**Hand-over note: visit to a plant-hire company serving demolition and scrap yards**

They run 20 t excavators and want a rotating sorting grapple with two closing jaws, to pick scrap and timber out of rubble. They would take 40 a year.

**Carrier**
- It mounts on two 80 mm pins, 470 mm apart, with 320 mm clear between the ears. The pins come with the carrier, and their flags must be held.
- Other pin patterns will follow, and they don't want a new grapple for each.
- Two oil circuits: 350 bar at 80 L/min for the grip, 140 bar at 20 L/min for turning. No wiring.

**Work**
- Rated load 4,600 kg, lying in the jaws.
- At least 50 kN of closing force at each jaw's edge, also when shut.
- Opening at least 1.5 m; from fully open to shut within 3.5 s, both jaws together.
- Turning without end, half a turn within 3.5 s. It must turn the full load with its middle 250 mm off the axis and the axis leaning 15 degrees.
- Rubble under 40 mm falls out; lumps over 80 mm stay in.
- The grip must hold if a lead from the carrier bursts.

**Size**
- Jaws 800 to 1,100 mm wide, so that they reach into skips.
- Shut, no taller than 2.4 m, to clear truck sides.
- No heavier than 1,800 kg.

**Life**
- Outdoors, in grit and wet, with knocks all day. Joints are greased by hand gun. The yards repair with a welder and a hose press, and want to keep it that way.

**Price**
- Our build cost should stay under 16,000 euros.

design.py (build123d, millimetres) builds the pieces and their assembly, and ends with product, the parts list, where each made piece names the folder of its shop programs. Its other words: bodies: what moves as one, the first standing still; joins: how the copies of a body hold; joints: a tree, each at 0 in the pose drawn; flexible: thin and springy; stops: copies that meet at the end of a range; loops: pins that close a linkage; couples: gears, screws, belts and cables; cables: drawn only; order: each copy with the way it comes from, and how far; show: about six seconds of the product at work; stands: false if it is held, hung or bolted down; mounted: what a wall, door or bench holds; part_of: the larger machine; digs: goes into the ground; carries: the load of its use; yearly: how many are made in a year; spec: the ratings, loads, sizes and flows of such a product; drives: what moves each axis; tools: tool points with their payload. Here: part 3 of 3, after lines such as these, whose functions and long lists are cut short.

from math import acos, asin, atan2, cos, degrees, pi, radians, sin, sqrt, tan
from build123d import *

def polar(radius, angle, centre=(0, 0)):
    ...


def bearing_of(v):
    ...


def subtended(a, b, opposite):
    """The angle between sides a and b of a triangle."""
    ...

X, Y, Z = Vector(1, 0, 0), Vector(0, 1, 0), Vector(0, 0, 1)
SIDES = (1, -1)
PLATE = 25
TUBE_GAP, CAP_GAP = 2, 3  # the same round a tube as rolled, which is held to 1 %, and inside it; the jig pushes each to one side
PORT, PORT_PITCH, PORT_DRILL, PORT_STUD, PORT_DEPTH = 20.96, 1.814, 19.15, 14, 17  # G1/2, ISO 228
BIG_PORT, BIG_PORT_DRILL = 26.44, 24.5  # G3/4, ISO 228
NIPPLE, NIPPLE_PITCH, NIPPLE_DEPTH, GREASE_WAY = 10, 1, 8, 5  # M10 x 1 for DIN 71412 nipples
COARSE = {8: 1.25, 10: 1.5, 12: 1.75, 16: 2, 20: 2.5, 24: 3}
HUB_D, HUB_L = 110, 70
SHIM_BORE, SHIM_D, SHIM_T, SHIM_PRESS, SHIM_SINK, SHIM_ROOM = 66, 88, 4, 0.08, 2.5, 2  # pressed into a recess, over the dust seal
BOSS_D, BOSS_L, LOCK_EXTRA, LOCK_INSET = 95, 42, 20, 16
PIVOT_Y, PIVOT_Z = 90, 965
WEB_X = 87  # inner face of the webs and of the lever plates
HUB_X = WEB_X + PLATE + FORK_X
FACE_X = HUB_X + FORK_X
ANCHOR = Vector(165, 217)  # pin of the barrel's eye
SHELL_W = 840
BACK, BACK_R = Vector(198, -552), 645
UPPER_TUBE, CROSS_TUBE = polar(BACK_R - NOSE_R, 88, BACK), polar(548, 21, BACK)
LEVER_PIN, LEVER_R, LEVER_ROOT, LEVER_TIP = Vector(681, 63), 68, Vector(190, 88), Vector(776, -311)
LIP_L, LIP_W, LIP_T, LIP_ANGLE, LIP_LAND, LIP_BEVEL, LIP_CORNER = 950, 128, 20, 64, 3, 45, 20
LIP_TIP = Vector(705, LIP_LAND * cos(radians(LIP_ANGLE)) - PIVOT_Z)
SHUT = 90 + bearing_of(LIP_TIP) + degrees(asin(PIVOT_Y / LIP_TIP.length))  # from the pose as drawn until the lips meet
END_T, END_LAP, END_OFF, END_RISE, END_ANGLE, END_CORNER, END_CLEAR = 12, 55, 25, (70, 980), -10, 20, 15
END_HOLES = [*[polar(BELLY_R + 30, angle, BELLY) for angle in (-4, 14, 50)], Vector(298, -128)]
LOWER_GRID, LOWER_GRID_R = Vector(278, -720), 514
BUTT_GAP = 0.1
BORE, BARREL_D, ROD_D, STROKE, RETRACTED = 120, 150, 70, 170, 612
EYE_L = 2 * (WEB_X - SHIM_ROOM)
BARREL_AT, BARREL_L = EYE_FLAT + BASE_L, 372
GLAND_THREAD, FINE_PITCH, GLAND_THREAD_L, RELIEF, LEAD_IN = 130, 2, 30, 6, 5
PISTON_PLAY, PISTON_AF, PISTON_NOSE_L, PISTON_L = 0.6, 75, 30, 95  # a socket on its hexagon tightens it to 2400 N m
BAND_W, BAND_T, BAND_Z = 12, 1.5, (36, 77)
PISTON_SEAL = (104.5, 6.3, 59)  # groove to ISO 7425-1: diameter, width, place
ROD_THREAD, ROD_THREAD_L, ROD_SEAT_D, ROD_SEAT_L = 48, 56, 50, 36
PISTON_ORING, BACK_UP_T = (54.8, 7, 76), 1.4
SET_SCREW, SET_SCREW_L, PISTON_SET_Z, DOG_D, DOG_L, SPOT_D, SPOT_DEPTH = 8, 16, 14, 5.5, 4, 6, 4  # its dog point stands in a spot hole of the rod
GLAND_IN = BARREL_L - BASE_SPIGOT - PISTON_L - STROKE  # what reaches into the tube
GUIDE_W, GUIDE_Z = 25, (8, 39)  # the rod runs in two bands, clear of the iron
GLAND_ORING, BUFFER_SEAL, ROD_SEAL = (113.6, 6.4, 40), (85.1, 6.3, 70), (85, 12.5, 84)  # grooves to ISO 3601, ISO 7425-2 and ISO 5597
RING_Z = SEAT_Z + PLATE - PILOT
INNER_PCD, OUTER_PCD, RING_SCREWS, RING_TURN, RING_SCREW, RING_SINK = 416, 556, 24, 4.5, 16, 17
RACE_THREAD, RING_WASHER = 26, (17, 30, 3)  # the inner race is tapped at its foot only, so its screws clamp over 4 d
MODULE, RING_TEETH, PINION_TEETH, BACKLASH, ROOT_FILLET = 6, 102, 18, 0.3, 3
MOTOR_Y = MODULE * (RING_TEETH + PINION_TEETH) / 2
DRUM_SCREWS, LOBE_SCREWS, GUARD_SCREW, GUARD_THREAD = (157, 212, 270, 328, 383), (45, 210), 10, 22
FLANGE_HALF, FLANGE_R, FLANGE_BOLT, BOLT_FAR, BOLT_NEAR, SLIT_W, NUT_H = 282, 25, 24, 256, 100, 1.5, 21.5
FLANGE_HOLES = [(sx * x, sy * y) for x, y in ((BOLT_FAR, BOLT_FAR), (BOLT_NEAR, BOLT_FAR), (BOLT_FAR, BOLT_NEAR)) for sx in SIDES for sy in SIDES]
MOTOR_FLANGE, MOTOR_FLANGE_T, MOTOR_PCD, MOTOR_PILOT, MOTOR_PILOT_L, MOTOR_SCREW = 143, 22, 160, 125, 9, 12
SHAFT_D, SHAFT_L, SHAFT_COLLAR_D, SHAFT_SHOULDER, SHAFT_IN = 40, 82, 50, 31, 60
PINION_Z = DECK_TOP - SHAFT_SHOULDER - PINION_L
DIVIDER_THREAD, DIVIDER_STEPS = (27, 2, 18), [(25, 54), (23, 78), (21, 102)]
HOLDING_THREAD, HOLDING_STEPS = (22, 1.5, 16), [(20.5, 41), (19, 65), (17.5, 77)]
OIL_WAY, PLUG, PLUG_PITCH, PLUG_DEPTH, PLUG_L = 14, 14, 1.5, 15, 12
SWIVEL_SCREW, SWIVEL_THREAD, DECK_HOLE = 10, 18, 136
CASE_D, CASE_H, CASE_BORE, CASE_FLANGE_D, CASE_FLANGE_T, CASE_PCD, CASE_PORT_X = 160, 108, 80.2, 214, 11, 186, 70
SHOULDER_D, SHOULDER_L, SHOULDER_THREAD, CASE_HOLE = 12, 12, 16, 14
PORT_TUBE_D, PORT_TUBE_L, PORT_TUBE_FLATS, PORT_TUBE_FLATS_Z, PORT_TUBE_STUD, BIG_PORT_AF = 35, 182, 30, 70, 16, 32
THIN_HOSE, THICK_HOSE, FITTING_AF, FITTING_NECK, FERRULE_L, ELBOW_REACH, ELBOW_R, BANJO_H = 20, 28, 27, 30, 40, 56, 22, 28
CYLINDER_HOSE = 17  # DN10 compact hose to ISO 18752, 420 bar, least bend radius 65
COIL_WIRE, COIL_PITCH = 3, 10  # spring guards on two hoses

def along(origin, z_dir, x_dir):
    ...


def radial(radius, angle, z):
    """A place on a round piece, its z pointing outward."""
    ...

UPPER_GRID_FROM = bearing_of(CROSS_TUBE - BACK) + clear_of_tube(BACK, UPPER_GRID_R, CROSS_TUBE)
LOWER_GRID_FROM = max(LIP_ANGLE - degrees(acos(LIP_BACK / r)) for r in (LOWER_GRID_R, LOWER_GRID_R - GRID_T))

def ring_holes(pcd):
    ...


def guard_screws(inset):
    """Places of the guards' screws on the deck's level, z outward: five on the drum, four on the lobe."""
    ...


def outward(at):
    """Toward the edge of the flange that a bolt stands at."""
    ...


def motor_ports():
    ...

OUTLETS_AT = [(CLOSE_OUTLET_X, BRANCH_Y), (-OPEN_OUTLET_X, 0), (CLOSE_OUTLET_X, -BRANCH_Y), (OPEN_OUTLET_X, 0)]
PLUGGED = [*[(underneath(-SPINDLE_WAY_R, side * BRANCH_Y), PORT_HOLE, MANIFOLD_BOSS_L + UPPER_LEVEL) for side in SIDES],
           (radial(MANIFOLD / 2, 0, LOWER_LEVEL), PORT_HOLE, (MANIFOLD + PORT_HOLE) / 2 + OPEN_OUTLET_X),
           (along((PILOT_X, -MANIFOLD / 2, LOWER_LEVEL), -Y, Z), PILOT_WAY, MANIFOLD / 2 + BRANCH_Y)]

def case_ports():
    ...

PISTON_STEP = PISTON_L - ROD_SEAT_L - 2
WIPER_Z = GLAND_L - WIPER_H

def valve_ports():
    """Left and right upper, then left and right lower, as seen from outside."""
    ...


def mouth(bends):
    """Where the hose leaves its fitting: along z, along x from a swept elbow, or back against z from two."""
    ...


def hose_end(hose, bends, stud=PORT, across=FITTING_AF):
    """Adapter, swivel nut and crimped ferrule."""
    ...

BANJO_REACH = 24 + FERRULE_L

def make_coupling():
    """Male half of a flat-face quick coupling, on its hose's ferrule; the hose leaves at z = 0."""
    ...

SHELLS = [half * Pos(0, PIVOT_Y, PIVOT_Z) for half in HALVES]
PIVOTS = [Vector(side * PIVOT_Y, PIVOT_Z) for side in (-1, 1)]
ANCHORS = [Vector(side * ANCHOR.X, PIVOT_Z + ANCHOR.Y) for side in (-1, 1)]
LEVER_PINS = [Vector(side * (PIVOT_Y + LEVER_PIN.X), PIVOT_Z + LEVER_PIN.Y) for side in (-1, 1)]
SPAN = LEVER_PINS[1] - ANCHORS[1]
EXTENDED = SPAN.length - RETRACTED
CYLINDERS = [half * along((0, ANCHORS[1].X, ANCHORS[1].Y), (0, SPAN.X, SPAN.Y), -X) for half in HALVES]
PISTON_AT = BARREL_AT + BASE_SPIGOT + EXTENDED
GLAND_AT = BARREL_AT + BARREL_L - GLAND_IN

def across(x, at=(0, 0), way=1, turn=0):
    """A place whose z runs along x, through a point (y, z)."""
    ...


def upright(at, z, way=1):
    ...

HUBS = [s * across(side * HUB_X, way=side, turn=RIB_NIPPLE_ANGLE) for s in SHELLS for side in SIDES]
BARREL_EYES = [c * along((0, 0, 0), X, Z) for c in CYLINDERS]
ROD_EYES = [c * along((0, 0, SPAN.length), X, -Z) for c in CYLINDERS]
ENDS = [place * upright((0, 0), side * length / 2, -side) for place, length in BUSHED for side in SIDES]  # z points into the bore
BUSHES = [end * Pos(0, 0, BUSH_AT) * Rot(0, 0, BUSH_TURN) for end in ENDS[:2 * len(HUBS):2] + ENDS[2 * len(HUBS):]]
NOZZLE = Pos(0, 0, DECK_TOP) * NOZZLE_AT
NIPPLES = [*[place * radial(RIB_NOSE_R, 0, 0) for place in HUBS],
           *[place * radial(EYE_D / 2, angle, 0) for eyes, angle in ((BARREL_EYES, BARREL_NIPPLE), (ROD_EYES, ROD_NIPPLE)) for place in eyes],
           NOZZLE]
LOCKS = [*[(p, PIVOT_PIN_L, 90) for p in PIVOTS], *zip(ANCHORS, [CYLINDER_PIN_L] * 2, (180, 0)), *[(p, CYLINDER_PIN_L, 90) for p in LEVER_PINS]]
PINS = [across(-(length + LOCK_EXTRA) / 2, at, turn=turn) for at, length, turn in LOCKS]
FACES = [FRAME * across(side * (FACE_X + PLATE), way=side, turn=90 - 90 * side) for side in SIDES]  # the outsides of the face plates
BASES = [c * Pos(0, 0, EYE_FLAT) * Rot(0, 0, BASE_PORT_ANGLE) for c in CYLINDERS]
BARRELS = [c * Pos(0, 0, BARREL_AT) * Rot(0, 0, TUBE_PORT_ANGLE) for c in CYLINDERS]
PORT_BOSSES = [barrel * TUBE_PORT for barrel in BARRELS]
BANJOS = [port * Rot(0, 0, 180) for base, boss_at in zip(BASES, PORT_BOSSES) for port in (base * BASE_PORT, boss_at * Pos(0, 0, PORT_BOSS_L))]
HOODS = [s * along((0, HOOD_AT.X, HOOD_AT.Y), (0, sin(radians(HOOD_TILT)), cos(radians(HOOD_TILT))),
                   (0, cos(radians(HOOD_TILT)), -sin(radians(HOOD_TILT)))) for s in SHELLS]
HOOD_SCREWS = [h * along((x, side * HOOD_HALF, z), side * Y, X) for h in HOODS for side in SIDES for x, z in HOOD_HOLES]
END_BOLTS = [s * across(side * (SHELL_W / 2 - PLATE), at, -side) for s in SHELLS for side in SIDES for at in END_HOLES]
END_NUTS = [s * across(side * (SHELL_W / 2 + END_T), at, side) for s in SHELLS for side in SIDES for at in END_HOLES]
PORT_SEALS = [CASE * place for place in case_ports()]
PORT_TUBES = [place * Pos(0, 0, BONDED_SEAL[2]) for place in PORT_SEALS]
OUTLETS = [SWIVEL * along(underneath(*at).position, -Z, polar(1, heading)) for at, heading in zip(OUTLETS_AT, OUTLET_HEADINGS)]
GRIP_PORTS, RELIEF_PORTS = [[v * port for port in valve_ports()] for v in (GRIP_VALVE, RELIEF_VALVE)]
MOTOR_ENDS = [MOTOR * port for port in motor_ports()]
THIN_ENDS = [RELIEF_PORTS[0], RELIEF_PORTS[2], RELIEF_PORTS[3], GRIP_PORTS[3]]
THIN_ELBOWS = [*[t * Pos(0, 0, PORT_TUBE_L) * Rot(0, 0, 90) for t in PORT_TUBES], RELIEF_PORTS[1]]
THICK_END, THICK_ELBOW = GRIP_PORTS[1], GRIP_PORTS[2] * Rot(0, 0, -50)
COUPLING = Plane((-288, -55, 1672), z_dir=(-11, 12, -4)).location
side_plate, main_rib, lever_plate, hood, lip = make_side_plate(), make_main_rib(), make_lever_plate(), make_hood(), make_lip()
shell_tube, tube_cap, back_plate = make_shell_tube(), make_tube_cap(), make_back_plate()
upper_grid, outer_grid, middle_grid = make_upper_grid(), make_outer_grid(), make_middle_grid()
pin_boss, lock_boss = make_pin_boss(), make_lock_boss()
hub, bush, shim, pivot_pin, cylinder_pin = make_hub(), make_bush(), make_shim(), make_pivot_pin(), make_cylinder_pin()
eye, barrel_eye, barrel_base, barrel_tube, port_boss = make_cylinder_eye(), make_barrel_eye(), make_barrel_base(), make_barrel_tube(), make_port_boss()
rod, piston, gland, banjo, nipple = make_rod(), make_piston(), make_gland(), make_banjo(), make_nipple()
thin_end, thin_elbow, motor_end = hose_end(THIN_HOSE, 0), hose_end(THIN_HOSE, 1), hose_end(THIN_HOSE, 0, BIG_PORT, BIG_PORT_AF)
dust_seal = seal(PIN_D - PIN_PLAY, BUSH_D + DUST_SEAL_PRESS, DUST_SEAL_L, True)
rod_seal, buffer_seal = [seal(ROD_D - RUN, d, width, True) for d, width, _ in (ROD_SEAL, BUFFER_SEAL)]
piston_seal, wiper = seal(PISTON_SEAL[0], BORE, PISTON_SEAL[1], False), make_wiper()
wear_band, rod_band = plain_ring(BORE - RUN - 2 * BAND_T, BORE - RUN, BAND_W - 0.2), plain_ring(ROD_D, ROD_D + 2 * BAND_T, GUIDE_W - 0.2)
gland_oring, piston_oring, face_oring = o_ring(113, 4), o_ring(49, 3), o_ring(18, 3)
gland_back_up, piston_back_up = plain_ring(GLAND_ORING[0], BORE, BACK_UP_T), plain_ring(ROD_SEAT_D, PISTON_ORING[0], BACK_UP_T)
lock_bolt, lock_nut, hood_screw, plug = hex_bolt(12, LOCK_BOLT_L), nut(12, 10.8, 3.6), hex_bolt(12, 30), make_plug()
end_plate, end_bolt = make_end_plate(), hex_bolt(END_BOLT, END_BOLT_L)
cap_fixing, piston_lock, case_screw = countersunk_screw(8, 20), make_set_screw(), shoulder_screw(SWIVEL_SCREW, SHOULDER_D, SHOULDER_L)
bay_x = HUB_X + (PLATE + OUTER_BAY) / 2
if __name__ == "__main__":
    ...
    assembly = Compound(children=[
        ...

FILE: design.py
        *[across(WEB_X, at) * pin_boss for at, _, _ in LOCKS[2:]],  # Pin boss
        *[across(-FACE_X, at, -1, turn) * lock_boss for at, _, turn in LOCKS[:2]],  # Lock boss
        *[across(-WEB_X, at, -1, turn) * lock_boss for at, _, turn in LOCKS[2:]],  # Lock boss
        *[place * pivot_pin for place in PINS[:2]],  # Pivot pin
        *[place * cylinder_pin for place in PINS[2:]],  # Cylinder pin
        *[place * radial(BOSS_D / 2, 0, LOCK_INSET) * Rot(0, 0, 30) * lock_bolt for place in PINS],  # Lock bolt
        *[place * radial(BOSS_D / 2, 180, LOCK_INSET) * Rot(0, 0, 30) * lock_nut for place in PINS],  # Lock nut
        *[place * bush for place in BUSHES],  # Bush
        *[end * Pos(0, 0, SHIM_SINK) * dust_seal for end in ENDS],  # Dust seal
        *[end * upright((0, 0), SHIM_SINK, -1) * shim for end in ENDS],  # Shim
        *[place * nipple for place in NIPPLES],  # Nipple
        *[s * across(side * (SHELL_W - PLATE) / 2 - PLATE / 2) * side_plate for s in SHELLS for side in SIDES],  # Side plate
        *[s * across(side * HUB_X - PLATE / 2) * main_rib for s in SHELLS for side in SIDES],  # Main rib
        *[s * across(side * (WEB_X + PLATE / 2) - PLATE / 2) * lever_plate for s in SHELLS for side in SIDES],  # Lever plate
        *[place * Pos(0, 0, -HUB_L / 2) * hub for place in HUBS],  # Hub
        *[s * across(0, UPPER_TUBE) * shell_tube for s in SHELLS],  # Upper tube
        *[s * across(0, CROSS_TUBE) * shell_tube for s in SHELLS],  # Cross tube
        *[s * across(side * SHELL_W / 2, at - (CAP_GAP / 2 - BUTT_GAP) * Y, side) * tube_cap for s in SHELLS for at in (UPPER_TUBE, CROSS_TUBE) for side in SIDES],  # Tube cap
        *[s * across(side * bay_x, BACK, turn=UPPER_GRID_FROM) * upper_grid for s in SHELLS for side in SIDES],  # Upper grid
        *[s * across(0, BACK, turn=UPPER_GRID_FROM) * back_plate for s in SHELLS],  # Back plate
        *[s * across(side * bay_x, LOWER_GRID, turn=LOWER_GRID_FROM) * outer_grid for s in SHELLS for side in SIDES],  # Outer grid
        *[s * across(0, LOWER_GRID, turn=LOWER_GRID_FROM) * middle_grid for s in SHELLS],  # Middle grid
        *[s * across(0, LIP_TIP, turn=LIP_ANGLE) * along((0, 0, 0), -Y, -Z) * lip for s in SHELLS],  # Lip
        *[place * hood for place in HOODS],  # Hood
        *[place * hood_screw for place in HOOD_SCREWS],  # Hood screw
        *[s * across(side * (SHELL_W + END_T) / 2 - END_T / 2) * end_plate for s in SHELLS for side in SIDES],  # End plate
        *[place * end_bolt for place in END_BOLTS],  # End bolt
        *[place * lock_nut for place in END_NUTS],  # End nut
        *[place * Pos(0, 0, -EYE_L / 2) * barrel_eye for place in BARREL_EYES],  # Barrel eye
        *[place * Pos(0, 0, -EYE_L / 2) * eye for place in ROD_EYES],  # Cylinder eye
        *[place * barrel_base for place in BASES],  # Barrel base
        *[place * barrel_tube for place in BARRELS],  # Barrel tube
        *[place * port_boss for place in PORT_BOSSES],  # Port boss
        *[c * Pos(0, 0, GLAND_AT) * gland for c in CYLINDERS],  # Gland
        *[c * Pos(0, 0, GLAND_AT + GLAND_ORING[2] + (GLAND_ORING[1] - BACK_UP_T) / 2) * gland_oring for c in CYLINDERS],  # Gland O-ring
        *[c * Pos(0, 0, GLAND_AT + GLAND_ORING[2] + GLAND_ORING[1] - BACK_UP_T) * gland_back_up for c in CYLINDERS],  # Gland back-up ring
        *[c * Pos(0, 0, GLAND_AT + z + 0.1) * rod_band for c in CYLINDERS for z in GUIDE_Z],  # Rod band
        *[c * Pos(0, 0, GLAND_AT + BUFFER_SEAL[2]) * buffer_seal for c in CYLINDERS],  # Buffer seal
        *[c * Pos(0, 0, GLAND_AT + ROD_SEAL[2]) * rod_seal for c in CYLINDERS],  # Rod seal
        *[c * Pos(0, 0, GLAND_AT + WIPER_Z) * wiper for c in CYLINDERS],  # Wiper
        *[c * Pos(0, 0, PISTON_AT + PISTON_L) * rod for c in CYLINDERS],  # Rod
        *[c * Pos(0, 0, PISTON_AT) * piston for c in CYLINDERS],  # Piston
        *[c * Pos(0, 0, PISTON_AT + PISTON_SEAL[2]) * piston_seal for c in CYLINDERS],  # Piston seal
        *[c * Pos(0, 0, PISTON_AT + z + 0.1) * wear_band for c in CYLINDERS for z in BAND_Z],  # Wear band
        *[c * Pos(0, 0, PISTON_AT + PISTON_ORING[2] + PISTON_ORING[1] / 2) * piston_oring for c in CYLINDERS],  # Piston O-ring
        *[c * Pos(0, 0, PISTON_AT + PISTON_ORING[2] + z) * piston_back_up for c in CYLINDERS for z in (0, PISTON_ORING[1] - BACK_UP_T)],  # Piston back-up ring
        *[c * radial(ROD_THREAD / 2 - SPOT_DEPTH + SET_SCREW_L, 0, PISTON_AT + PISTON_SET_Z) * piston_lock for c in CYLINDERS],  # Piston set screw
        *[place * banjo for place in BANJOS + OUTLETS],  # Banjo fitting
        *[place * motor_end for place in MOTOR_ENDS],  # Motor fitting
        *[place * thin_end for place in THIN_ENDS],  # Hose fitting
        *[place * thin_elbow for place in THIN_ELBOWS],  # Hose elbow
        GRIP_PORTS[0] * hose_end(THIN_HOSE, 2),  # Return elbow-1
        THICK_END * hose_end(THICK_HOSE, 0),  # Lead fitting-1
        THICK_ELBOW * hose_end(THICK_HOSE, 1),  # Lead elbow-1
        COUPLING * make_coupling(),  # Quick coupling-1
    ])


# ======== Product

S355, WEAR, ALLOY, CASE_STEEL, C45, IRON = ("structural steel S355", "wear steel 450 HB", "alloy steel 42CrMo4",
                                            "case-hardening steel 16MnCr5", "steel C45", "ductile iron")
BLUE, OXIDE, BRIGHT, ZINC, BLACK = "#1c62a8 paint", "#8a5540 paint", "steel", "zinc steel", "black rubber"
GRIP_BAR, HOLD_BAR, SLEW_BAR, RELIEF_BAR, MOTOR_CC = 350, 380, 140, 170, 315
RATED_KG, LIP_FORCE = 4600, 50000  # the least closing force, with the lips together
GEAR_RATIO = RING_TEETH / PINION_TEETH
PUSH = GRIP_BAR / 10 * pi * BORE ** 2 / 4
SLEW_TORQUE = 0.85 * GEAR_RATIO * SLEW_BAR * MOTOR_CC / (20 * pi)
CRANK = ANCHOR - Vector(PIVOT_Y, 0)
CORNER = subtended(CRANK.length, LEVER_PIN.length, SPAN.length)  # at the pivot, between the cylinder's two pins
STALL_FORCE = PUSH * CRANK.length * LEVER_PIN.length * sin(radians(CORNER)) / SPAN.length / LIP_TIP.length
OPEN, FULL = [abs(subtended(CRANK.length, LEVER_PIN.length, span) - CORNER) for span in (RETRACTED, RETRACTED + STROKE)]
SHUT_STROKE = (polar(CRANK.length, CORNER + SHUT) - polar(LEVER_PIN.length, 0)).length - SPAN.length  # the lips meet a little before the stroke ends
NAMES = ("near", "far")


def made(material, finish, *names, **more):
    return {name: {"folder": name.lower().replace(" ", "_"), "material": material, "finish": finish, **more} for name in names}


def thread(male, d, pitch, start, end):
    return {"male": male, "d": d, "pitch": pitch, "from": list(start), "to": list(end)}


def port_threads(places, d=PORT):
    return [thread(False, d, PORT_PITCH, p.position, (p * Pos(0, 0, -PORT_DEPTH)).position) for p in places]


def fitting(name, grams, d=PORT):
    return {"bought": name, "finish": ZINC, "material": "steel", "grams": grams,
            "threads": [thread(True, d, PORT_PITCH, (0, 0, 0), (0, 0, -PORT_STUD))]}


def screw_in(name, cavity, grams):
    d, pitch, depth = cavity
    return {"bought": name, "finish": ZINC, "material": "steel", "grams": grams, "threads": [thread(True, d, pitch, (0, 0, 0), (0, 0, 2 * pitch - depth))]}


def soft(name, material="TPU", finish="blue plastic"):
    return {"bought": name, "material": material, "finish": finish}


def copies(name, *numbers):
    return [f"{name}-{n}" for n in numbers]


def first(name, count):
    return copies(name, *range(1, count + 1))


def share(name, count, k):
    """The copies that belong to the near (0) or the far (1) side."""
    return copies(name, *range(k * count + 1, (k + 1) * count + 1))


def joined(how, these, those):
    return [[a, b, how] for a in these for b in those]


def paired(how, these, those):
    return [[a, b, how] for a, b in zip(these, those)]


def way_of(place, sign=1):
    return list(sign * Plane(place).z_dir)


def put(names, way, travel):
    return {"put": [names] if isinstance(names, str) else names, "from": list(way), "travel": travel}


def each(names, places, travel, sign=1):
    """One step a copy, each along the z of its place."""
    return [put(name, way_of(place, sign), travel) for name, place in zip(names, places)]


def group(name, *steps):
    return {"group": name, "steps": list(steps)}


def bushes(n):
    """A hub has one bush, an eye two."""
    return copies("Bush", n) if n <= len(HUBS) else share("Bush", 2, n - 1 - len(HUBS) // 2)


def bushed(n):
    """Bushes, dust seals, shims and nipple of the nth hub or eye."""
    return [*bushes(n), *share("Dust seal", 2, n - 1), *share("Shim", 2, n - 1), f"Nipple-{n}"]


def bushing(n):
    ends = ENDS[2 * n - 2:2 * n]
    return [*each(bushes(n), ends, 80, -1), *each(share("Dust seal", 2, n - 1), ends, 20, -1), *each(share("Shim", 2, n - 1), ends, 10, -1),
            put(f"Nipple-{n}", way_of(NIPPLES[n - 1]), 20)]


def shell_copies(k):
    counts = {"Side plate": 2, "Main rib": 2, "Lever plate": 2, "Hub": 2, "Upper tube": 1, "Cross tube": 1, "Tube cap": 4, "Upper grid": 2,
              "Back plate": 1, "Outer grid": 2, "Middle grid": 1, "Lip": 1, "Hood": 1, "Hood screw": 4,
              "End plate": 2, "End bolt": 2 * len(END_HOLES), "End nut": 2 * len(END_HOLES)}
    return [*[c for name, count in counts.items() for c in share(name, count, k)], *bushed(2 * k + 1), *bushed(2 * k + 2),
            f"Pin boss-{9 + k}", f"Lock boss-{5 + k}", f"Cylinder pin-{3 + k}", f"Lock bolt-{5 + k}", f"Lock nut-{5 + k}"]


def barrel_copies(k):
    singles = ("Barrel eye", "Barrel base", "Barrel tube", "Port boss", "Gland", "Gland O-ring", "Gland back-up ring", "Buffer seal", "Rod seal", "Wiper")
    return [*[f"{name}-{k + 1}" for name in singles], *share("Rod band", 2, k), *share("Banjo fitting", 2, k), *bushed(5 + k)]


def rod_copies(k):
    return [*[f"{name}-{k + 1}" for name in ("Rod", "Cylinder eye", "Piston", "Piston seal", "Piston O-ring", "Piston set screw")],
            *share("Wear band", 2, k), *share("Piston back-up ring", 2, k), *bushed(7 + k)]


def levers(k):
    """The lever plates of a shell, first the one at +x."""
    return share("Lever plate", 2, k)[::2 * k - 1]


def shell_welds(k):
    sides, ribs, n = share("Side plate", 2, k), share("Main rib", 2, k), k + 1
    tubes = [f"Upper tube-{n}", f"Cross tube-{n}"]
    upper, outer = [share(name, 2, k) for name in ("Upper grid", "Outer grid")]
    return [*joined("weld", tubes, sides + ribs + levers(k)), *joined("weld", [f"Lip-{n}"], sides + ribs),
            *[j for grids in (upper, outer) for plates in (sides, ribs) for j in paired("weld", grids, plates)],
            *joined("weld", [f"Back plate-{n}", f"Middle grid-{n}"], ribs), *paired("weld", share("Hub", 2, k), ribs),
            *joined("weld", [*upper, f"Back plate-{n}"], tubes), *joined("weld", [*outer, f"Middle grid-{n}"], [f"Cross tube-{n}", f"Lip-{n}"]),
            *joined("weld", levers(k), [f"Back plate-{n}"]), *paired("weld", share("Tube cap", 4, k), [t for t in tubes for _ in SIDES]),
            *paired("weld", [f"Pin boss-{9 + k}", f"Lock boss-{5 + k}"], levers(k)),
            *joined("weld", [f"Barrel base-{n}"], [f"Barrel eye-{n}", f"Barrel tube-{n}"]),
            [f"Port boss-{n}", f"Barrel tube-{n}", "weld"], [f"Rod-{n}", f"Cylinder eye-{n}", "weld"]]


def shell_steps(k):
    n, out = k + 1, 2 * k - 1
    ends = [out * X, -out * X]
    return group(
        f"{NAMES[k]} shell",
        put([f"Upper tube-{n}", f"Cross tube-{n}"], Z, 50), put(f"Back plate-{n}", X, 700), put(f"Middle grid-{n}", X, 700),
        *[put(name, way, 400) for name, way in zip(share("Lever plate", 2, k), ends)],
        put(f"Pin boss-{9 + k}", X, 60), put(f"Lock boss-{5 + k}", -X, 80),
        *[put(name, way, travel) for piece, travel in (("Main rib", 350), ("Hub", 90), ("Upper grid", 300), ("Outer grid", 300), ("Side plate", 60))
          for name, way in zip(share(piece, 2, k), ends)],
        *[put(name, way, 30) for name, way in zip(share("Tube cap", 4, k), ends * 2)],
        put(f"Lip-{n}", (0, out * sin(radians(LIP_ANGLE)), -cos(radians(LIP_ANGLE))), 60),
        *bushing(2 * k + 1), *bushing(2 * k + 2))


def wrapped(names):
    """Split bands and spiral rings are opened and laid into their grooves."""
    return {"put": names, "in_place": "wound"}


def cylinder_steps(k):
    n, out = k + 1, Vector(way_of(CYLINDERS[k]))
    return [group(f"{NAMES[k]} gland", put(f"Gland-{n}", out, 50), put(f"Buffer seal-{n}", out, 60), put(f"Rod seal-{n}", out, 60), put(f"Wiper-{n}", out, 30),
                  wrapped([*share("Rod band", 2, k), f"Gland back-up ring-{n}"]), put(f"Gland O-ring-{n}", -out, 60)),
            group(f"{NAMES[k]} piston", put(f"Piston-{n}", out, 50), put(f"Piston O-ring-{n}", out, 30), put(f"Piston seal-{n}", out, 50),
                  wrapped([*share("Wear band", 2, k), *share("Piston back-up ring", 2, k)])),
            group(f"{NAMES[k]} rod", put(f"Rod-{n}", out, 50), put(f"Cylinder eye-{n}", out, 30), *bushing(7 + k),
                  put(f"@{NAMES[k]} gland", -out, 420), put(f"@{NAMES[k]} piston", -out, 110),
                  put(f"Piston set screw-{n}", Plane(CYLINDERS[k]).x_dir, 30)),
            group(f"{NAMES[k]} cylinder", put(f"Barrel base-{n}", out, 30), put(f"Barrel eye-{n}", -out, 30), put(f"Barrel tube-{n}", out, 50),
                  put(f"Port boss-{n}", way_of(PORT_BOSSES[k]), 20), *bushing(5 + k), put(f"@{NAMES[k]} rod", out, 400),
                  *each(share("Banjo fitting", 2, k), BANJOS[2 * k:], 25))]


def pinning(n, pin_name, nut_path=()):
    """Pin, cross bolt and nut of the nth pin joint."""
    bolt = Plane(PINS[n - 1]).x_dir
    return [put(pin_name, X, LOCKS[n - 1][1] + 20), put(f"Lock bolt-{n}", bolt, 130), {"put": [f"Lock nut-{n}"], "path": [list(-30 * bolt), *nut_path]}]


def hanging(k):
    n, out = k + 1, 2 * k - 1
    return [put(f"@{NAMES[k]} cylinder", (0, out, 0), 300), *pinning(3 + k, f"Cylinder pin-{n}", [[0, 0, 70], [0, out * 300, 0]]),
            put(f"@{NAMES[k]} shell", (0, out, -1.5), 400), *pinning(n, f"Pivot pin-{n}"), *pinning(5 + k, f"Cylinder pin-{3 + k}")]

def from_below(name):
    """Washers or nuts of the flange: in over the deck from their own side, then up onto the bolt."""
    return [{"put": [f"{name}-{n}" for n, at in enumerate(FLANGE_HOLES, 1) if outward(at) == side], "path": [[0, 0, -42], list(250 * side)]}
            for side in (X, -X, Y, -Y)]


def hose(d, start, points, end=None, bodies=("head", "head"), carried=1):
    """A hose from the mouth of one fitting, through points, to the mouth of another or to a free end; the second body carries its last spots."""
    spots = [start.position, *map(Vector, points), *([end.position] if end else [])]
    ways = [(b - p) / (b - p).length ** 2 + (p - a) / (p - a).length ** 2 for a, p, b in zip(spots, spots[1:], spots[2:])]
    ways = [way_of(start), *ways, way_of(end, -1) if end else spots[-1] - spots[-2]]
    on = [bodies[0]] * (len(spots) - carried) + [bodies[1]] * carried
    return {"d": d, "finish": BLACK, "through": [[b, list(p), list(Vector(w).normalized())] for b, p, w in zip(on, spots, ways)]}


def banjo_mouth(place):
    return place * radial(BANJO_REACH, 0, BANJO_H / 2)


def spring_guard(cable):
    """A wire coil round the whole length of a hose."""
    _, spots, ways = zip(*cable["through"])
    core = Edge.make_spline([Vector(p) for p in spots], [Vector(w) for w in ways], scale=False)
    count = round(4 * core.length / COIL_PITCH)
    turns = [core.location_at(k / count, frame_method=FrameMethod.CORRECTED) * radial((cable["d"] + COIL_WIRE) / 2, 90 * k, 0) for k in range(count + 1)]
    return {**hose(COIL_WIRE, turns[0] * Rot(90, 0, 0), [t.position for t in turns[1:]]), "finish": "blackened steel"}


STRAIGHT = [place * mouth(0) for place in MOTOR_ENDS + THIN_ENDS]
BENT = [place * mouth(1) for place in THIN_ELBOWS]
# Each cylinder hose lies in a loop of about 90 mm radius in the pedestal, which closes to 80 as the barrel swings, and leaves through the window, clear of its edge.
LOOPS = [[(49, 159, 1359), (-2, 210, 1348), (-74, 212, 1340), (-146, 135, 1343), (-128, 14, 1353), (-62, -69, 1320), (-51, -148, 1264)],
         [(-100, 139, 1352), (-36, 204, 1324), (65, 186, 1311), (112, 92, 1311), (90, -10, 1314), (59, -113, 1290), (67, -233, 1245), (68, -378, 1210)],
         [(-83, -135, 1349), (-44, -209, 1323), (55, -216, 1309), (125, -128, 1331), (105, -18, 1356), (59, 72, 1317), (57, 149, 1265)],
         [(88, -142, 1346), (26, -198, 1316), (-67, -180, 1307), (-118, -99, 1323), (-100, 7, 1320), (-55, 110, 1292), (-67, 233, 1245), (-68, 378, 1210)]]
GUARDED = [hose(THIN_HOSE, STRAIGHT[5], [(186, -236, 1761), (291, -289, 1692), (321, -269, 1594), (315, -189, 1543)], BENT[1]),
           hose(THIN_HOSE, STRAIGHT[4], [(-190, 215, 1758), (-247, 250, 1745), (-264, 305, 1722), (-232, 358, 1702), (-185, 377, 1695)], STRAIGHT[0])]
RING = "four-point ball slewing ring 382 x 624 x 83, external gear m6 z102, sealed"
MOTOR_NAME = "orbital hydraulic motor OMT 315, 200 bar 950 N m, 40 mm keyed shaft"
BRACKET = ["Bracket base-1", *first("Cheek", 2), *first("Ear boss", 4)]

product = {
    "name": "Rotating two-cylinder sorting grapple",
    "yearly": 40,
    "part_of": "20 t hydraulic excavator",
    "stands": False,
    "mounted": first("Ear boss", 4),
    "digs": [*first("Lip", 2), *first("Side plate", 4), *first("Main rib", 4), *first("Outer grid", 4), *first("Middle grid", 2)],
    "pieces": {
        **made(S355, BLUE, "Bracket base", "Cheek", "Ear boss", "Hose stub", "Head plate", "Neck", "Post", "Deck", "Drum guard", "Tooth nozzle", "Lobe guard",
               "Ring seat", "Pedestal", "Frame top", "Web", "Face plate", "Name plate", "Shelf", "Belly guard", "Belly lug", "Pin boss", "Lock boss",
               "Lever plate", "Hub", "Back plate", "Barrel eye", "Cylinder eye", "Barrel base", "Port boss"),
        **made("aluminium 5052-H32", "aluminium", "Rating plate"),
        **made(S355, BLUE, "Upper tube", folder="shell_tube"),
        **made(S355, OXIDE, "Cross tube", folder="shell_tube"),
        **made(S355, OXIDE, "Tube cap", "Hood", "End plate"),
        **made(WEAR, OXIDE, "Side plate", "Main rib", "Outer grid", "Middle grid", "Lip"),
        **made(WEAR, BLUE, "Upper grid"),
        **made(ALLOY, BRIGHT, "Pivot pin", "Cylinder pin", "Swivel spindle"),
        **made(CASE_STEEL, BRIGHT, "Bush", "Pinion"),
        **made(S355, ZINC, "Pinion washer", "Manifold", "Swivel cap"),
        **made(S355, ZINC, "Port tube", threads=[thread(True, BIG_PORT, PORT_PITCH, (0, 0, 0), (0, 0, -PORT_TUBE_STUD))]),
        **made("phosphor bronze", "bronze", "Shim"),
        **made(IRON, "blackened steel", "Swivel case", threads=port_threads(case_ports(), BIG_PORT)),
        **made(S355, BLUE, "Barrel tube", threads=[thread(False, GLAND_THREAD, FINE_PITCH, (0, 0, BARREL_L), (0, 0, BARREL_L - GLAND_THREAD_L))]),
        **made(IRON, "blackened steel", "Gland", threads=[thread(True, GLAND_THREAD, FINE_PITCH, (0, 0, GLAND_IN - GLAND_THREAD_L), (0, 0, GLAND_IN))]),
        **made(ALLOY, "chrome", "Rod", threads=[thread(True, ROD_THREAD, FINE_PITCH, (0, 0, -ROD_SEAT_L - ROD_THREAD_L), (0, 0, -ROD_SEAT_L))]),
        **made(C45, BRIGHT, "Piston", threads=[thread(False, ROD_THREAD, FINE_PITCH, (0, 0, 0), (0, 0, PISTON_STEP))]),
        "Inner race": {"bought": RING, "material": "steel", "finish": "blackened steel", "grams": 38000,
                       "threads": [thread(False, RING_SCREW, 2, p + RACE_THREAD * Z, p) for p in ring_holes(INNER_PCD)]},
        "Ring gear": {"bought": RING, "material": "steel", "finish": "blackened steel", "grams": 44000},
        "Ball row": {"bought": RING, "material": "steel", "finish": BRIGHT, "grams": 3600},
        "Upper ring seal": soft(RING, "rubber NBR", BLACK),
        "Lower ring seal": soft(RING, "rubber NBR", BLACK),
        "Motor": {"bought": MOTOR_NAME, "material": "cast iron", "finish": "#77807f paint", "grams": 20000, "threads": port_threads(motor_ports(), BIG_PORT)},
        "Motor shaft": {"bought": MOTOR_NAME, "material": "steel", "finish": BRIGHT, "grams": 2000,
                        "threads": [thread(False, MOTOR_SCREW, 1.75, (0, 0, -SHAFT_SHOULDER - SHAFT_L), (0, 0, 28 - SHAFT_SHOULDER - SHAFT_L))]},
        "Key": {"bought": "parallel key DIN 6885 A 12x8x70", "material": "steel", "finish": BRIGHT},
        "Flow divider": screw_in("flow divider and combiner cartridge 50:50 with end-of-stroke make-up, M27x2, 420 bar 130 L/min", DIVIDER_THREAD, 350),
        "Holding valve": screw_in(f"vented counterbalance cartridge M22x1.5, 420 bar 75 L/min, pilot 4:1, relieves at {HOLD_BAR} bar", HOLDING_THREAD, 280),
        "Grip valve": {"bought": f"in-line relief valve G1/2, 80 L/min, set to {GRIP_BAR} bar", "material": "steel", "finish": ZINC, "grams": 1100,
                       "threads": port_threads(valve_ports())},
        "Relief valve": {"bought": "dual crossover relief valve G1/2, set to 170 bar", "material": "steel", "finish": ZINC, "grams": 1200,
                         "threads": port_threads(valve_ports())},
        "Hose fitting": fitting("straight hose fitting DN12 with G1/2 adapter and bonded seal", 170),
        "Motor fitting": fitting("straight hose fitting DN12 with G3/4 adapter and bonded seal", 220, BIG_PORT),
        "Hose elbow": fitting("swept hose elbow DN12 with G1/2 adapter and bonded seal", 220),
        "Return elbow": fitting("swept hose elbow DN12 on a G1/2 elbow adapter, with bonded seal", 330),
        "Lead fitting": fitting("straight hose fitting DN16 with G1/2 adapter and bonded seal", 230),
        "Lead elbow": fitting("swept hose elbow DN16 with G1/2 adapter and bonded seal", 280),
        "Banjo fitting": fitting("banjo hose fitting DN10 with G1/2 hollow bolt and bonded seals", 260),
        "Quick coupling": {"bought": "flat-face quick coupling ISO 16028 DN12, male, on a crimped hose end", "material": "steel", "finish": ZINC, "grams": 350},
        "Plug": {"bought": "screw plug DIN 908 M14x1.5 with ED seal, 400 bar", "material": "steel", "finish": ZINC,
                 "threads": [thread(True, PLUG, PLUG_PITCH, (0, 0, 0), (0, 0, -PLUG_L))]},
        **{name: {"bought": "nylon-insert lock nut ISO 7040 M24, class 10", "material": "steel", "finish": ZINC,
                  "threads": [thread(False, FLANGE_BOLT, COARSE[FLANGE_BOLT], (0, 0, 0), (0, 0, NUT_H))]} for name in ("Flange nut", "Stub nut")},
        "Piston set screw": {"bought": "dog-point set screw ISO 4028 M8x16", "material": "steel", "finish": "blackened steel",
                             "threads": [thread(True, SET_SCREW, COARSE[SET_SCREW], (0, 0, 0), (0, 0, DOG_L - SET_SCREW_L))]},
        "Drive rivet": {"bought": "grooved drive rivet ISO 8746 3x6", "material": "steel", "finish": ZINC},
        "Nipple": {"bought": "grease nipple DIN 71412 A M10x1", "material": "steel", "finish": ZINC,
                   "threads": [thread(True, NIPPLE, NIPPLE_PITCH, (0, 0, 0), (0, 0, -5.5))]},
        "Ring nipple": {"bought": "angled grease nipple DIN 71412 C M10x1 on an extension", "material": "steel", "finish": ZINC,
                        "threads": [thread(True, NIPPLE, NIPPLE_PITCH, (0, 0, 0), (0, 0, -5.5))]},
        "Case screw": {"bought": "shoulder screw ISO 7379 12x12, M10", "material": "steel", "finish": "blackened steel",
                       "threads": [thread(True, SWIVEL_SCREW, COARSE[SWIVEL_SCREW], (0, 0, -SHOULDER_L), (0, 0, -SHOULDER_L - SHOULDER_THREAD))]},
        "Bonded seal": {"bought": "bonded washer G3/4, steel with an NBR lip", "material": "steel", "finish": ZINC},
        "Access plug": soft("push-in blanking plug for a 26 mm hole", "rubber EPDM", BLACK),
        "Grommet": soft("open grommet for a 42 mm hole, bore 34", "rubber NBR", BLACK),
        "Dust seal": soft("pin dust seal 65x75x4"),
        "Swivel seal": soft("rotary pressure seal 80x91x4.2"),
        "Buffer seal": soft("rod buffer seal 70x85.1x6.3"),
        "Rod seal": soft("rod seal 70x85x12.5"),
        "Wiper": soft("rod wiper 70x78x5/8"),
        "Piston seal": soft("double-acting piston seal 120x104.5x6.3"),
        # Split strips and spirals, wrapped into their grooves.
        **{name: {**soft(size, "PTFE", colour), "flexible": True} for name, size, colour in (
            ("Wear band", "guide band 12 x 1.5, cut to length", "brown plastic"), ("Rod band", "guide band 25 x 1.5, cut to length", "brown plastic"),
            ("Swivel band", "guide band 6 x 1.5, cut to length", "brown plastic"), ("Gland back-up ring", "spiral back-up ring 113.6x120x1.4", "white plastic"),
            ("Piston back-up ring", "spiral back-up ring 50x54.8x1.4", "white plastic"))},
        # The O-rings are NBR of 90 Shore A, for 350 bar.
        "Gland O-ring": soft("ORING 113x4", "rubber NBR", BLACK),
        "Piston O-ring": soft("ORING 49x3", "rubber NBR", BLACK),
        "Manifold O-ring": soft("ORING 18x3", "rubber NBR", BLACK),
        "Dirt ring": soft("ORING 79x3", "rubber NBR", BLACK),
        **{name: {"bought": size} for name, size in {
            "Flange bolt": "ISO4017 M24x90", "Flange washer": "ISO7089 M24", "Valve screw": "ISO4762 M8x55", "Guard screw": "ISO4762 M10x25",
            "Inner race screw": "ISO4762 M16x100", "Inner race washer": "ISO7089 M16", "Ring gear screw": "ISO4762 M16x80",
            "Pinion screw": "ISO4017 M12x35", "Motor screw": "ISO4762 M12x45", "Belly screw": "ISO4762 M20x35", "Dowel": "ISO2338 8x20",
            "Spindle screw": "ISO4762 M10x30", "Cap screw": "ISO10642 M8x20", "Manifold screw": "ISO4762 M10x80", "Lock bolt": "ISO4017 M12x120",
            "Lock nut": "ISO7040 M12", "Hood screw": "ISO4017 M12x30",
            "End bolt": "ISO4017 M12x60", "End nut": "ISO7040 M12"}.items()},
    },
    "bodies": {
        "head": BRACKET,
        "frame": ["Ring gear-1", "Lower ring seal-1", *first("Ring gear screw", RING_SCREWS), "Ring seat-1", "Pedestal-1", "Frame top-1", *first("Web", 2), *first("Face plate", 2),
                  *first("Shelf", 2), *first("Name plate", 2), "Rating plate-1", *first("Drive rivet", 4), *first("Pin boss", 8), *first("Lock boss", 4),
                  *first("Pivot pin", 2), *first("Cylinder pin", 2), *first("Lock bolt", 4), *first("Lock nut", 4),
                  "Belly guard-1", *first("Belly lug", 2), *first("Belly screw", 2),
                  "Manifold-1", "Flow divider-1", *first("Holding valve", 2), *first("Manifold O-ring", 2), *first("Plug", 4), *first("Manifold screw", 4),
                  "Dowel-1", "Swivel spindle-1", *first("Spindle screw", 4), "Swivel cap-1", *first("Cap screw", 3), *share("Banjo fitting", 4, 1)],
        "pinion": ["Motor shaft-1", "Key-1", "Pinion-1", "Pinion washer-1", "Pinion screw-1"],
        **{f"{NAMES[k]} {name}": members(k) for k in range(2) for name, members in (("shell", shell_copies), ("barrel", barrel_copies), ("rod", rod_copies))},
    },
    # Plates and tubes are MAG fillet-welded in jigs; the pin bores, the faces of forks and hubs, and the ring seats are machined afterwards.
    # A barrel is welded to its base in a groove; fillets and groove fillings aren't drawn
    # The cylinders' eyes are friction-welded over the whole 70 mm face; the seam is then tempered and its flash turned off.
    # Screws are grade 10.9 or 12.9, washers 300 HV; screws and glands are set with medium threadlocker, unless they have a nylon-insert nut.
    "joins": [
        *joined("weld", ["Bracket base-1"], first("Cheek", 2)), *[j for k in range(2) for j in joined("weld", share("Ear boss", 2, k), [f"Cheek-{k + 1}"])],
        *joined("weld", first("Hose stub", 2), ["Cheek-1"]), ["Tooth nozzle-1", "Drum guard-1", "weld"],
        *joined("weld", ["Neck-1", *first("Post", 4)], ["Deck-1", "Head plate-1"]),
        *joined("weld", ["Pedestal-1"], ["Ring seat-1", "Frame top-1"]), *joined("weld", first("Web", 2) + first("Face plate", 2), ["Frame top-1"]),
        *[j for plates in ("Web", "Face plate") for j in paired("weld", first("Shelf", 2), first(plates, 2))],
        *paired("weld", first("Name plate", 2), first("Face plate", 2)), *joined("weld", first("Belly lug", 2), ["Belly guard-1"]),
        *joined("weld", copies("Pin boss", 1, 2, 7, 8), ["Web-1"]), *joined("weld", [*copies("Pin boss", 3, 4), *copies("Lock boss", 3, 4)], ["Web-2"]),
        *joined("weld", copies("Pin boss", 5, 6), ["Face plate-1"]), *joined("weld", first("Lock boss", 2), ["Face plate-2"]),
        *shell_welds(0), *shell_welds(1),
        *[j for n, seat in enumerate([*first("Hub", 4), *first("Barrel eye", 2), *first("Cylinder eye", 2)], 1) for j in joined("press", bushed(n)[:-1], [seat])],
        *joined("press", first("Drive rivet", 4), ["Face plate-1"]), *joined("press", first("Grommet", 2), ["Neck-1"]),
        ["Dowel-1", "Manifold-1", "press"], ["Access plug-1", "Deck-1", "press"],
    ],
    "joints": [
        {"name": "rotation", "type": "hinge", "on": "head", "moves": "frame", "at": [0, 0, RING_Z], "axis": [0, 0, 1]},
        {"name": "motor", "type": "hinge", "on": "head", "moves": "pinion", "at": [0, MOTOR_Y, PINION_Z], "axis": [0, 0, 1]},
        *[joint for k, name in enumerate(NAMES) for joint in (
            {"name": f"{name} jaw", "type": "hinge", "on": "frame", "moves": f"{name} shell", "at": [0, PIVOTS[k].X, PIVOT_Z],
             "axis": [1 - 2 * k, 0, 0], "range": [-OPEN, FULL]},
            {"name": f"{name} swing", "type": "hinge", "on": "frame", "moves": f"{name} barrel", "at": [0, ANCHORS[k].X, ANCHORS[k].Y], "axis": [1 - 2 * k, 0, 0]},
            {"name": f"{name} stroke", "type": "slide", "on": f"{name} barrel", "moves": f"{name} rod", "at": [0, ANCHORS[k].X, ANCHORS[k].Y],
             "axis": way_of(CYLINDERS[k]), "range": [-EXTENDED, STROKE - EXTENDED]})],
    ],
    "loops": [{"between": [f"{name} rod", f"{name} shell"], "at": [0, p.X, p.Y], "axis": [1, 0, 0]} for name, p in zip(NAMES, LEVER_PINS)],
    "couples": [{"follows": "motor", "drive": "rotation", "ratio": -GEAR_RATIO, "between": ["Pinion-1", "Ring gear-1"]}],
    "stops": [{"joint": f"{name} stroke", "at": at, "between": [f"Piston-{k + 1}", f"{end}-{k + 1}"]} for k, name in enumerate(NAMES)
              for at, end in ((-EXTENDED, "Barrel base"), (STROKE - EXTENDED, "Gland"))],
    # Each cylinder drives its jaw, and its own holding valve locks it; the flow divider keeps the two in step, and evens them out at the ends of the stroke.
    # Prised open, a jaw gives way at 380 bar; under a knock the rotation slips at 170.
    "drives": [
        {"joint": "rotation", "by": ["Motor-1", "Motor shaft-1"], "rated": round(SLEW_TORQUE), "peak": round(SLEW_TORQUE * RELIEF_BAR / SLEW_BAR), "speed": 65},
        *[{"joint": f"{name} stroke", "by": [f"Barrel tube-{k + 1}", f"Piston-{k + 1}"], "rated": round(0.95 * PUSH), "peak": round(PUSH), "speed": 59}
          for k, name in enumerate(NAMES)],
    ],
    "tools": [{"on": f"Lip-{k + 1}", "at": list((s * Pos(0, LIP_TIP.X, LIP_TIP.Y)).position), "payload_kg": RATED_KG / 2} for k, s in enumerate(SHELLS)],
    # There are no electrics; the carrier's valves start and stop everything.
    # Grip, 350 bar and 80 L/min: two DN16 leads, grip valve, two hoses, port tubes, swivel, flow divider, a holding valve and two hoses for each cylinder.
    # As the shells open, the pistons send 120 L/min back through the holding valves and the divider.
    # Rotation, 140 bar and 20 L/min: two DN12 leads, crossover relief valve, two hoses, motor.
    # The hoses are compact ones: DN12 for 420 bar bends to a radius of 90 mm, DN12 for 210 bar, on the motor, to 70 mm.
    "cables": [
        *[hose(CYLINDER_HOSE, banjo_mouth(OUTLETS[n]), loop, banjo_mouth(BANJOS[n]), ("frame", f"{NAMES[n // 2]} barrel"), 1 + n % 2) for n, loop in enumerate(LOOPS)],
        hose(THIN_HOSE, GRIP_PORTS[0] * mouth(2), [(50, -222, 1868), (140, -250, 1828), (250, -282, 1730), (327, -237, 1629), (333, -140, 1578)], BENT[0]),
        hose(THIN_HOSE, BENT[2], [(-111, 226, 1923), (-161, 264, 1945), (-234, 320, 1875), (-246, 331, 1771), (-199, 340, 1705)], STRAIGHT[1]),
        *GUARDED,
        hose(THIN_HOSE, STRAIGHT[2], [(225, 262, 1775), (335, 275, 1650), (415, 250, 1480), (450, 190, 1310), (425, 70, 1170), (345, -85, 1105),
                                      (225, -240, 1090), (110, -310, 1090)]),
        hose(THIN_HOSE, STRAIGHT[3], [(225, 238, 1735), (346, 228, 1645), (445, 160, 1515), (472, 20, 1485), (420, -75, 1565), (320, -120, 1680),
                                      (190, -125, 1700), (0, -135, 1678), (-135, -142, 1690), (-235, -104, 1688), COUPLING.position], COUPLING * upright((0, 0), FERRULE_L, -1)),
        hose(THICK_HOSE, THICK_ELBOW * mouth(1), [(-50, -337, 1932), (31, -303, 1969), (120, -250, 1903), (205, -291, 1786), (290, -350, 1640),
                                                    (205, -460, 1480), (40, -510, 1390), (-135, -580, 1300), (-200, -680, 1120), (-235, -665, 930),
                                                    (-310, -540, 875), (-345, -420, 965)]),
        hose(THICK_HOSE, THICK_END * mouth(0), [(190, -252, 1790), (270, -320, 1712), (258, -390, 1575), (150, -455, 1455), (10, -485, 1380),
                                                    (-150, -540, 1285), (-200, -645, 1120), (-235, -635, 945), (-290, -520, 905), (-311, -404, 1000),
                                                    (-271, -402, 1107), (-158, -439, 1145)]),
        *map(spring_guard, GUARDED),
    ],
    "order": [
        group("frame", put("Frame top-1", Z, 30), put(first("Web", 2), -Z, 50), put(copies("Pin boss", 7, 8), X, 60), put(copies("Lock boss", 3, 4), -X, 80),
              put(copies("Pin boss", 1, 2), X, 60), put(copies("Pin boss", 3, 4), -X, 60), put("Shelf-1", X, 50), put("Shelf-2", -X, 50),
              put("Face plate-1", X, 120), put("Face plate-2", -X, 120), put([*copies("Pin boss", 5, 6), "Name plate-1"], X, 60),
              put([*first("Lock boss", 2), "Name plate-2"], -X, 80), put("Pedestal-1", Z, 30), put("Ring seat-1", Z, 30)),
        group("belly", put("Belly guard-1", Z, 30), put(first("Belly lug", 2), Z, 30)),
        group("skirt", put("Drum guard-1", Z, 30), put("Tooth nozzle-1", way_of(NOZZLE), 40), put("Nipple-9", way_of(NOZZLE), 20)),
        group("housing", put("Deck-1", Z, 30), put("Neck-1", Z, 30), put(first("Post", 4), Z, 30), put("Head plate-1", Z, 30),
              put("@skirt", -Z, 60), *each(first("Guard screw", len(DRUM_SCREWS)), guard_screws(0), 35)),
        group("bracket", put("Bracket base-1", Z, 30), put(first("Cheek", 2), Z, 30), put([*share("Ear boss", 2, 0), *first("Hose stub", 2)], -Y, 70),
              put(share("Ear boss", 2, 1), Y, 70)),
        shell_steps(0), shell_steps(1), *cylinder_steps(0), *cylinder_steps(1),
        group("swivel", put("Manifold-1", Z, 30), *each(first("Plug", 4), [place for place, _, _ in PLUGGED], 20), put("Flow divider-1", Y, 100),
              put(first("Holding valve", 2), -X, 90), put("Dowel-1", Z, 20), put(first("Manifold O-ring", 2), Z, 10), put("Swivel spindle-1", Z, 30),
              put(first("Spindle screw", 4), Z, 40)),
        group("case", put("Swivel case-1", Z, 30), *[put(name, Z, CASE_H) for name in first("Swivel seal", 3)], put("Dirt ring-1", -Z, 20),
              put("Dirt ring-2", Z, 20), wrapped(first("Swivel band", 2))),
        group("drive", put(["Motor-1", "Motor shaft-1"], Z, 30), put("Key-1", -Y, 20), put("Pinion-1", -Z, 100), put("Pinion washer-1", -Z, 20),
              put("Pinion screw-1", -Z, 45)),
        # A socket reaches the four hollow bolts under the manifold straight up between the pivot pins, also in service, with the belly guard off.
        put("@frame", Z, 50), put("@swivel", Z, 100), put(first("Manifold screw", 4), Z, 90),
        *[{"put": [name], "path": [[0, 0, -52], [-x / 2, 0, 0], [0, 0, -480]]} for name, (x, _) in zip(share("Banjo fitting", 4, 1), OUTLETS_AT)],
        put(["Ring gear-1", "Inner race-1", "Ball row-1", "Upper ring seal-1", "Lower ring seal-1"], Z, 250), put(first("Ring gear screw", RING_SCREWS), Z, 90),
        put("@housing", Z, 250), put(first("Inner race washer", RING_SCREWS), Z, 20), put(first("Inner race screw", RING_SCREWS), Z, 110),
        put("Ring nipple-1", Z, 20), put("Access plug-1", Z, 20),
        put("@case", Z, 150), put(first("Case screw", 4), Z, 40), put("Swivel cap-1", Z, 40), put(first("Cap screw", 3), Z, 30),
        *each(first("Bonded seal", 2), PORT_SEALS, 200), put(first("Grommet", 2), X, 30), *each(first("Port tube", 2), PORT_TUBES, 220),
        put("@drive", Z, 260), put(first("Motor screw", 4), Z, 55),
        *hanging(0), *hanging(1),
        put("@belly", -Z, 150), *each(first("Belly screw", 2), FACES, 45), put("Rating plate-1", X, 10), put(first("Drive rivet", 4), X, 10),
        *[step for k in range(2) for step in (put(f"Hood-{k + 1}", (0, 2 * k - 1, 0.6), 450), *each(share("Hood screw", 4, k), HOOD_SCREWS[4 * k:], 40))],
        *each(first("End plate", 4), END_NUTS[::len(END_HOLES)], 40),         # The bolts come up between the open jaws, then outward into the shell, then into their holes.
        *[{"put": [name], "path": [way_of(place, 70), [0, -300 if place.position.Y > 0 else 300, 0], [0, 0, -900]]}
          for name, place in zip(first("End bolt", len(END_BOLTS)), END_BOLTS)],
        *each(first("End nut", len(END_NUTS)), END_NUTS, 35),
        put("Lobe guard-1", Y, 300), *each(first("Guard screw", 9)[len(DRUM_SCREWS):], guard_screws(0)[len(DRUM_SCREWS):], 35),
        put("@bracket", Z, 120), put(first("Flange bolt", 12), Z, 100), *from_below("Flange washer"), *from_below("Flange nut"),
        put(first("Stub nut", 2), -Y, 40), put("Grip valve-1", -Y, 30), put("Relief valve-1", Y, 30),
        put(share("Valve screw", 2, 0), -Y, 70), put(share("Valve screw", 2, 1), Y, 70),
        *each(first("Motor fitting", 2), MOTOR_ENDS, 25), *each(first("Hose fitting", 4), THIN_ENDS, 25), *each(first("Hose elbow", 3), THIN_ELBOWS, 25),
        *each(["Return elbow-1", "Lead fitting-1", "Lead elbow-1"], [GRIP_PORTS[0], THICK_END, THICK_ELBOW], 25), put("Quick coupling-1", Z, 40),
    ],
    "show": [
        {"move": {"near stroke": -EXTENDED, "far stroke": -EXTENDED}, "seconds": 0.2},
        {"move": {"near stroke": SHUT_STROKE, "far stroke": SHUT_STROKE}, "seconds": 2.9},
        {"move": {"rotation": 180}, "seconds": 2.8},
        {"move": {"near stroke": 0, "far stroke": 0}, "seconds": 1.8},
    ],
    "carries": [{"on": first("Lip", 2), "newtons": round(9.81 * RATED_KG)}],
    "spec": {
        "size": [None, None, 1900],
        "work": [{"drive": f"{name} stroke", "by": "fluid", "out": f"{name} jaw", "travel": 44, "newtons": round(LIP_FORCE * LIP_TIP.length), "rated": round(PUSH)}
                 for name in NAMES],
        "loads": [*[{"on": f"Lip-{k + 1}", "newtons": round(STALL_FORCE, -3), "way": way_of(s * across(0, turn=bearing_of(LIP_TIP)) * along((0, 0, 0), Y, X)),
                     "at": list((s * Pos(0, LIP_TIP.X, LIP_TIP.Y)).position)} for k, s in enumerate(SHELLS)],
                  *[{"in": name, "bar": HOLD_BAR} for name in (*first("Barrel tube", 2), "Manifold-1")], {"in": "Swivel case-1", "bar": GRIP_BAR}],
        "grams": 1700000,
        "flows": [{"of": "hydraulic oil", "bar": GRIP_BAR, "bore": 10, "in": list((PORT_TUBES[k % 2] * Pos(0, 0, PORT_TUBE_L / 2)).position),
                   "out": list(outlet.position)} for k, outlet in enumerate(OUTLETS)],
    },
}
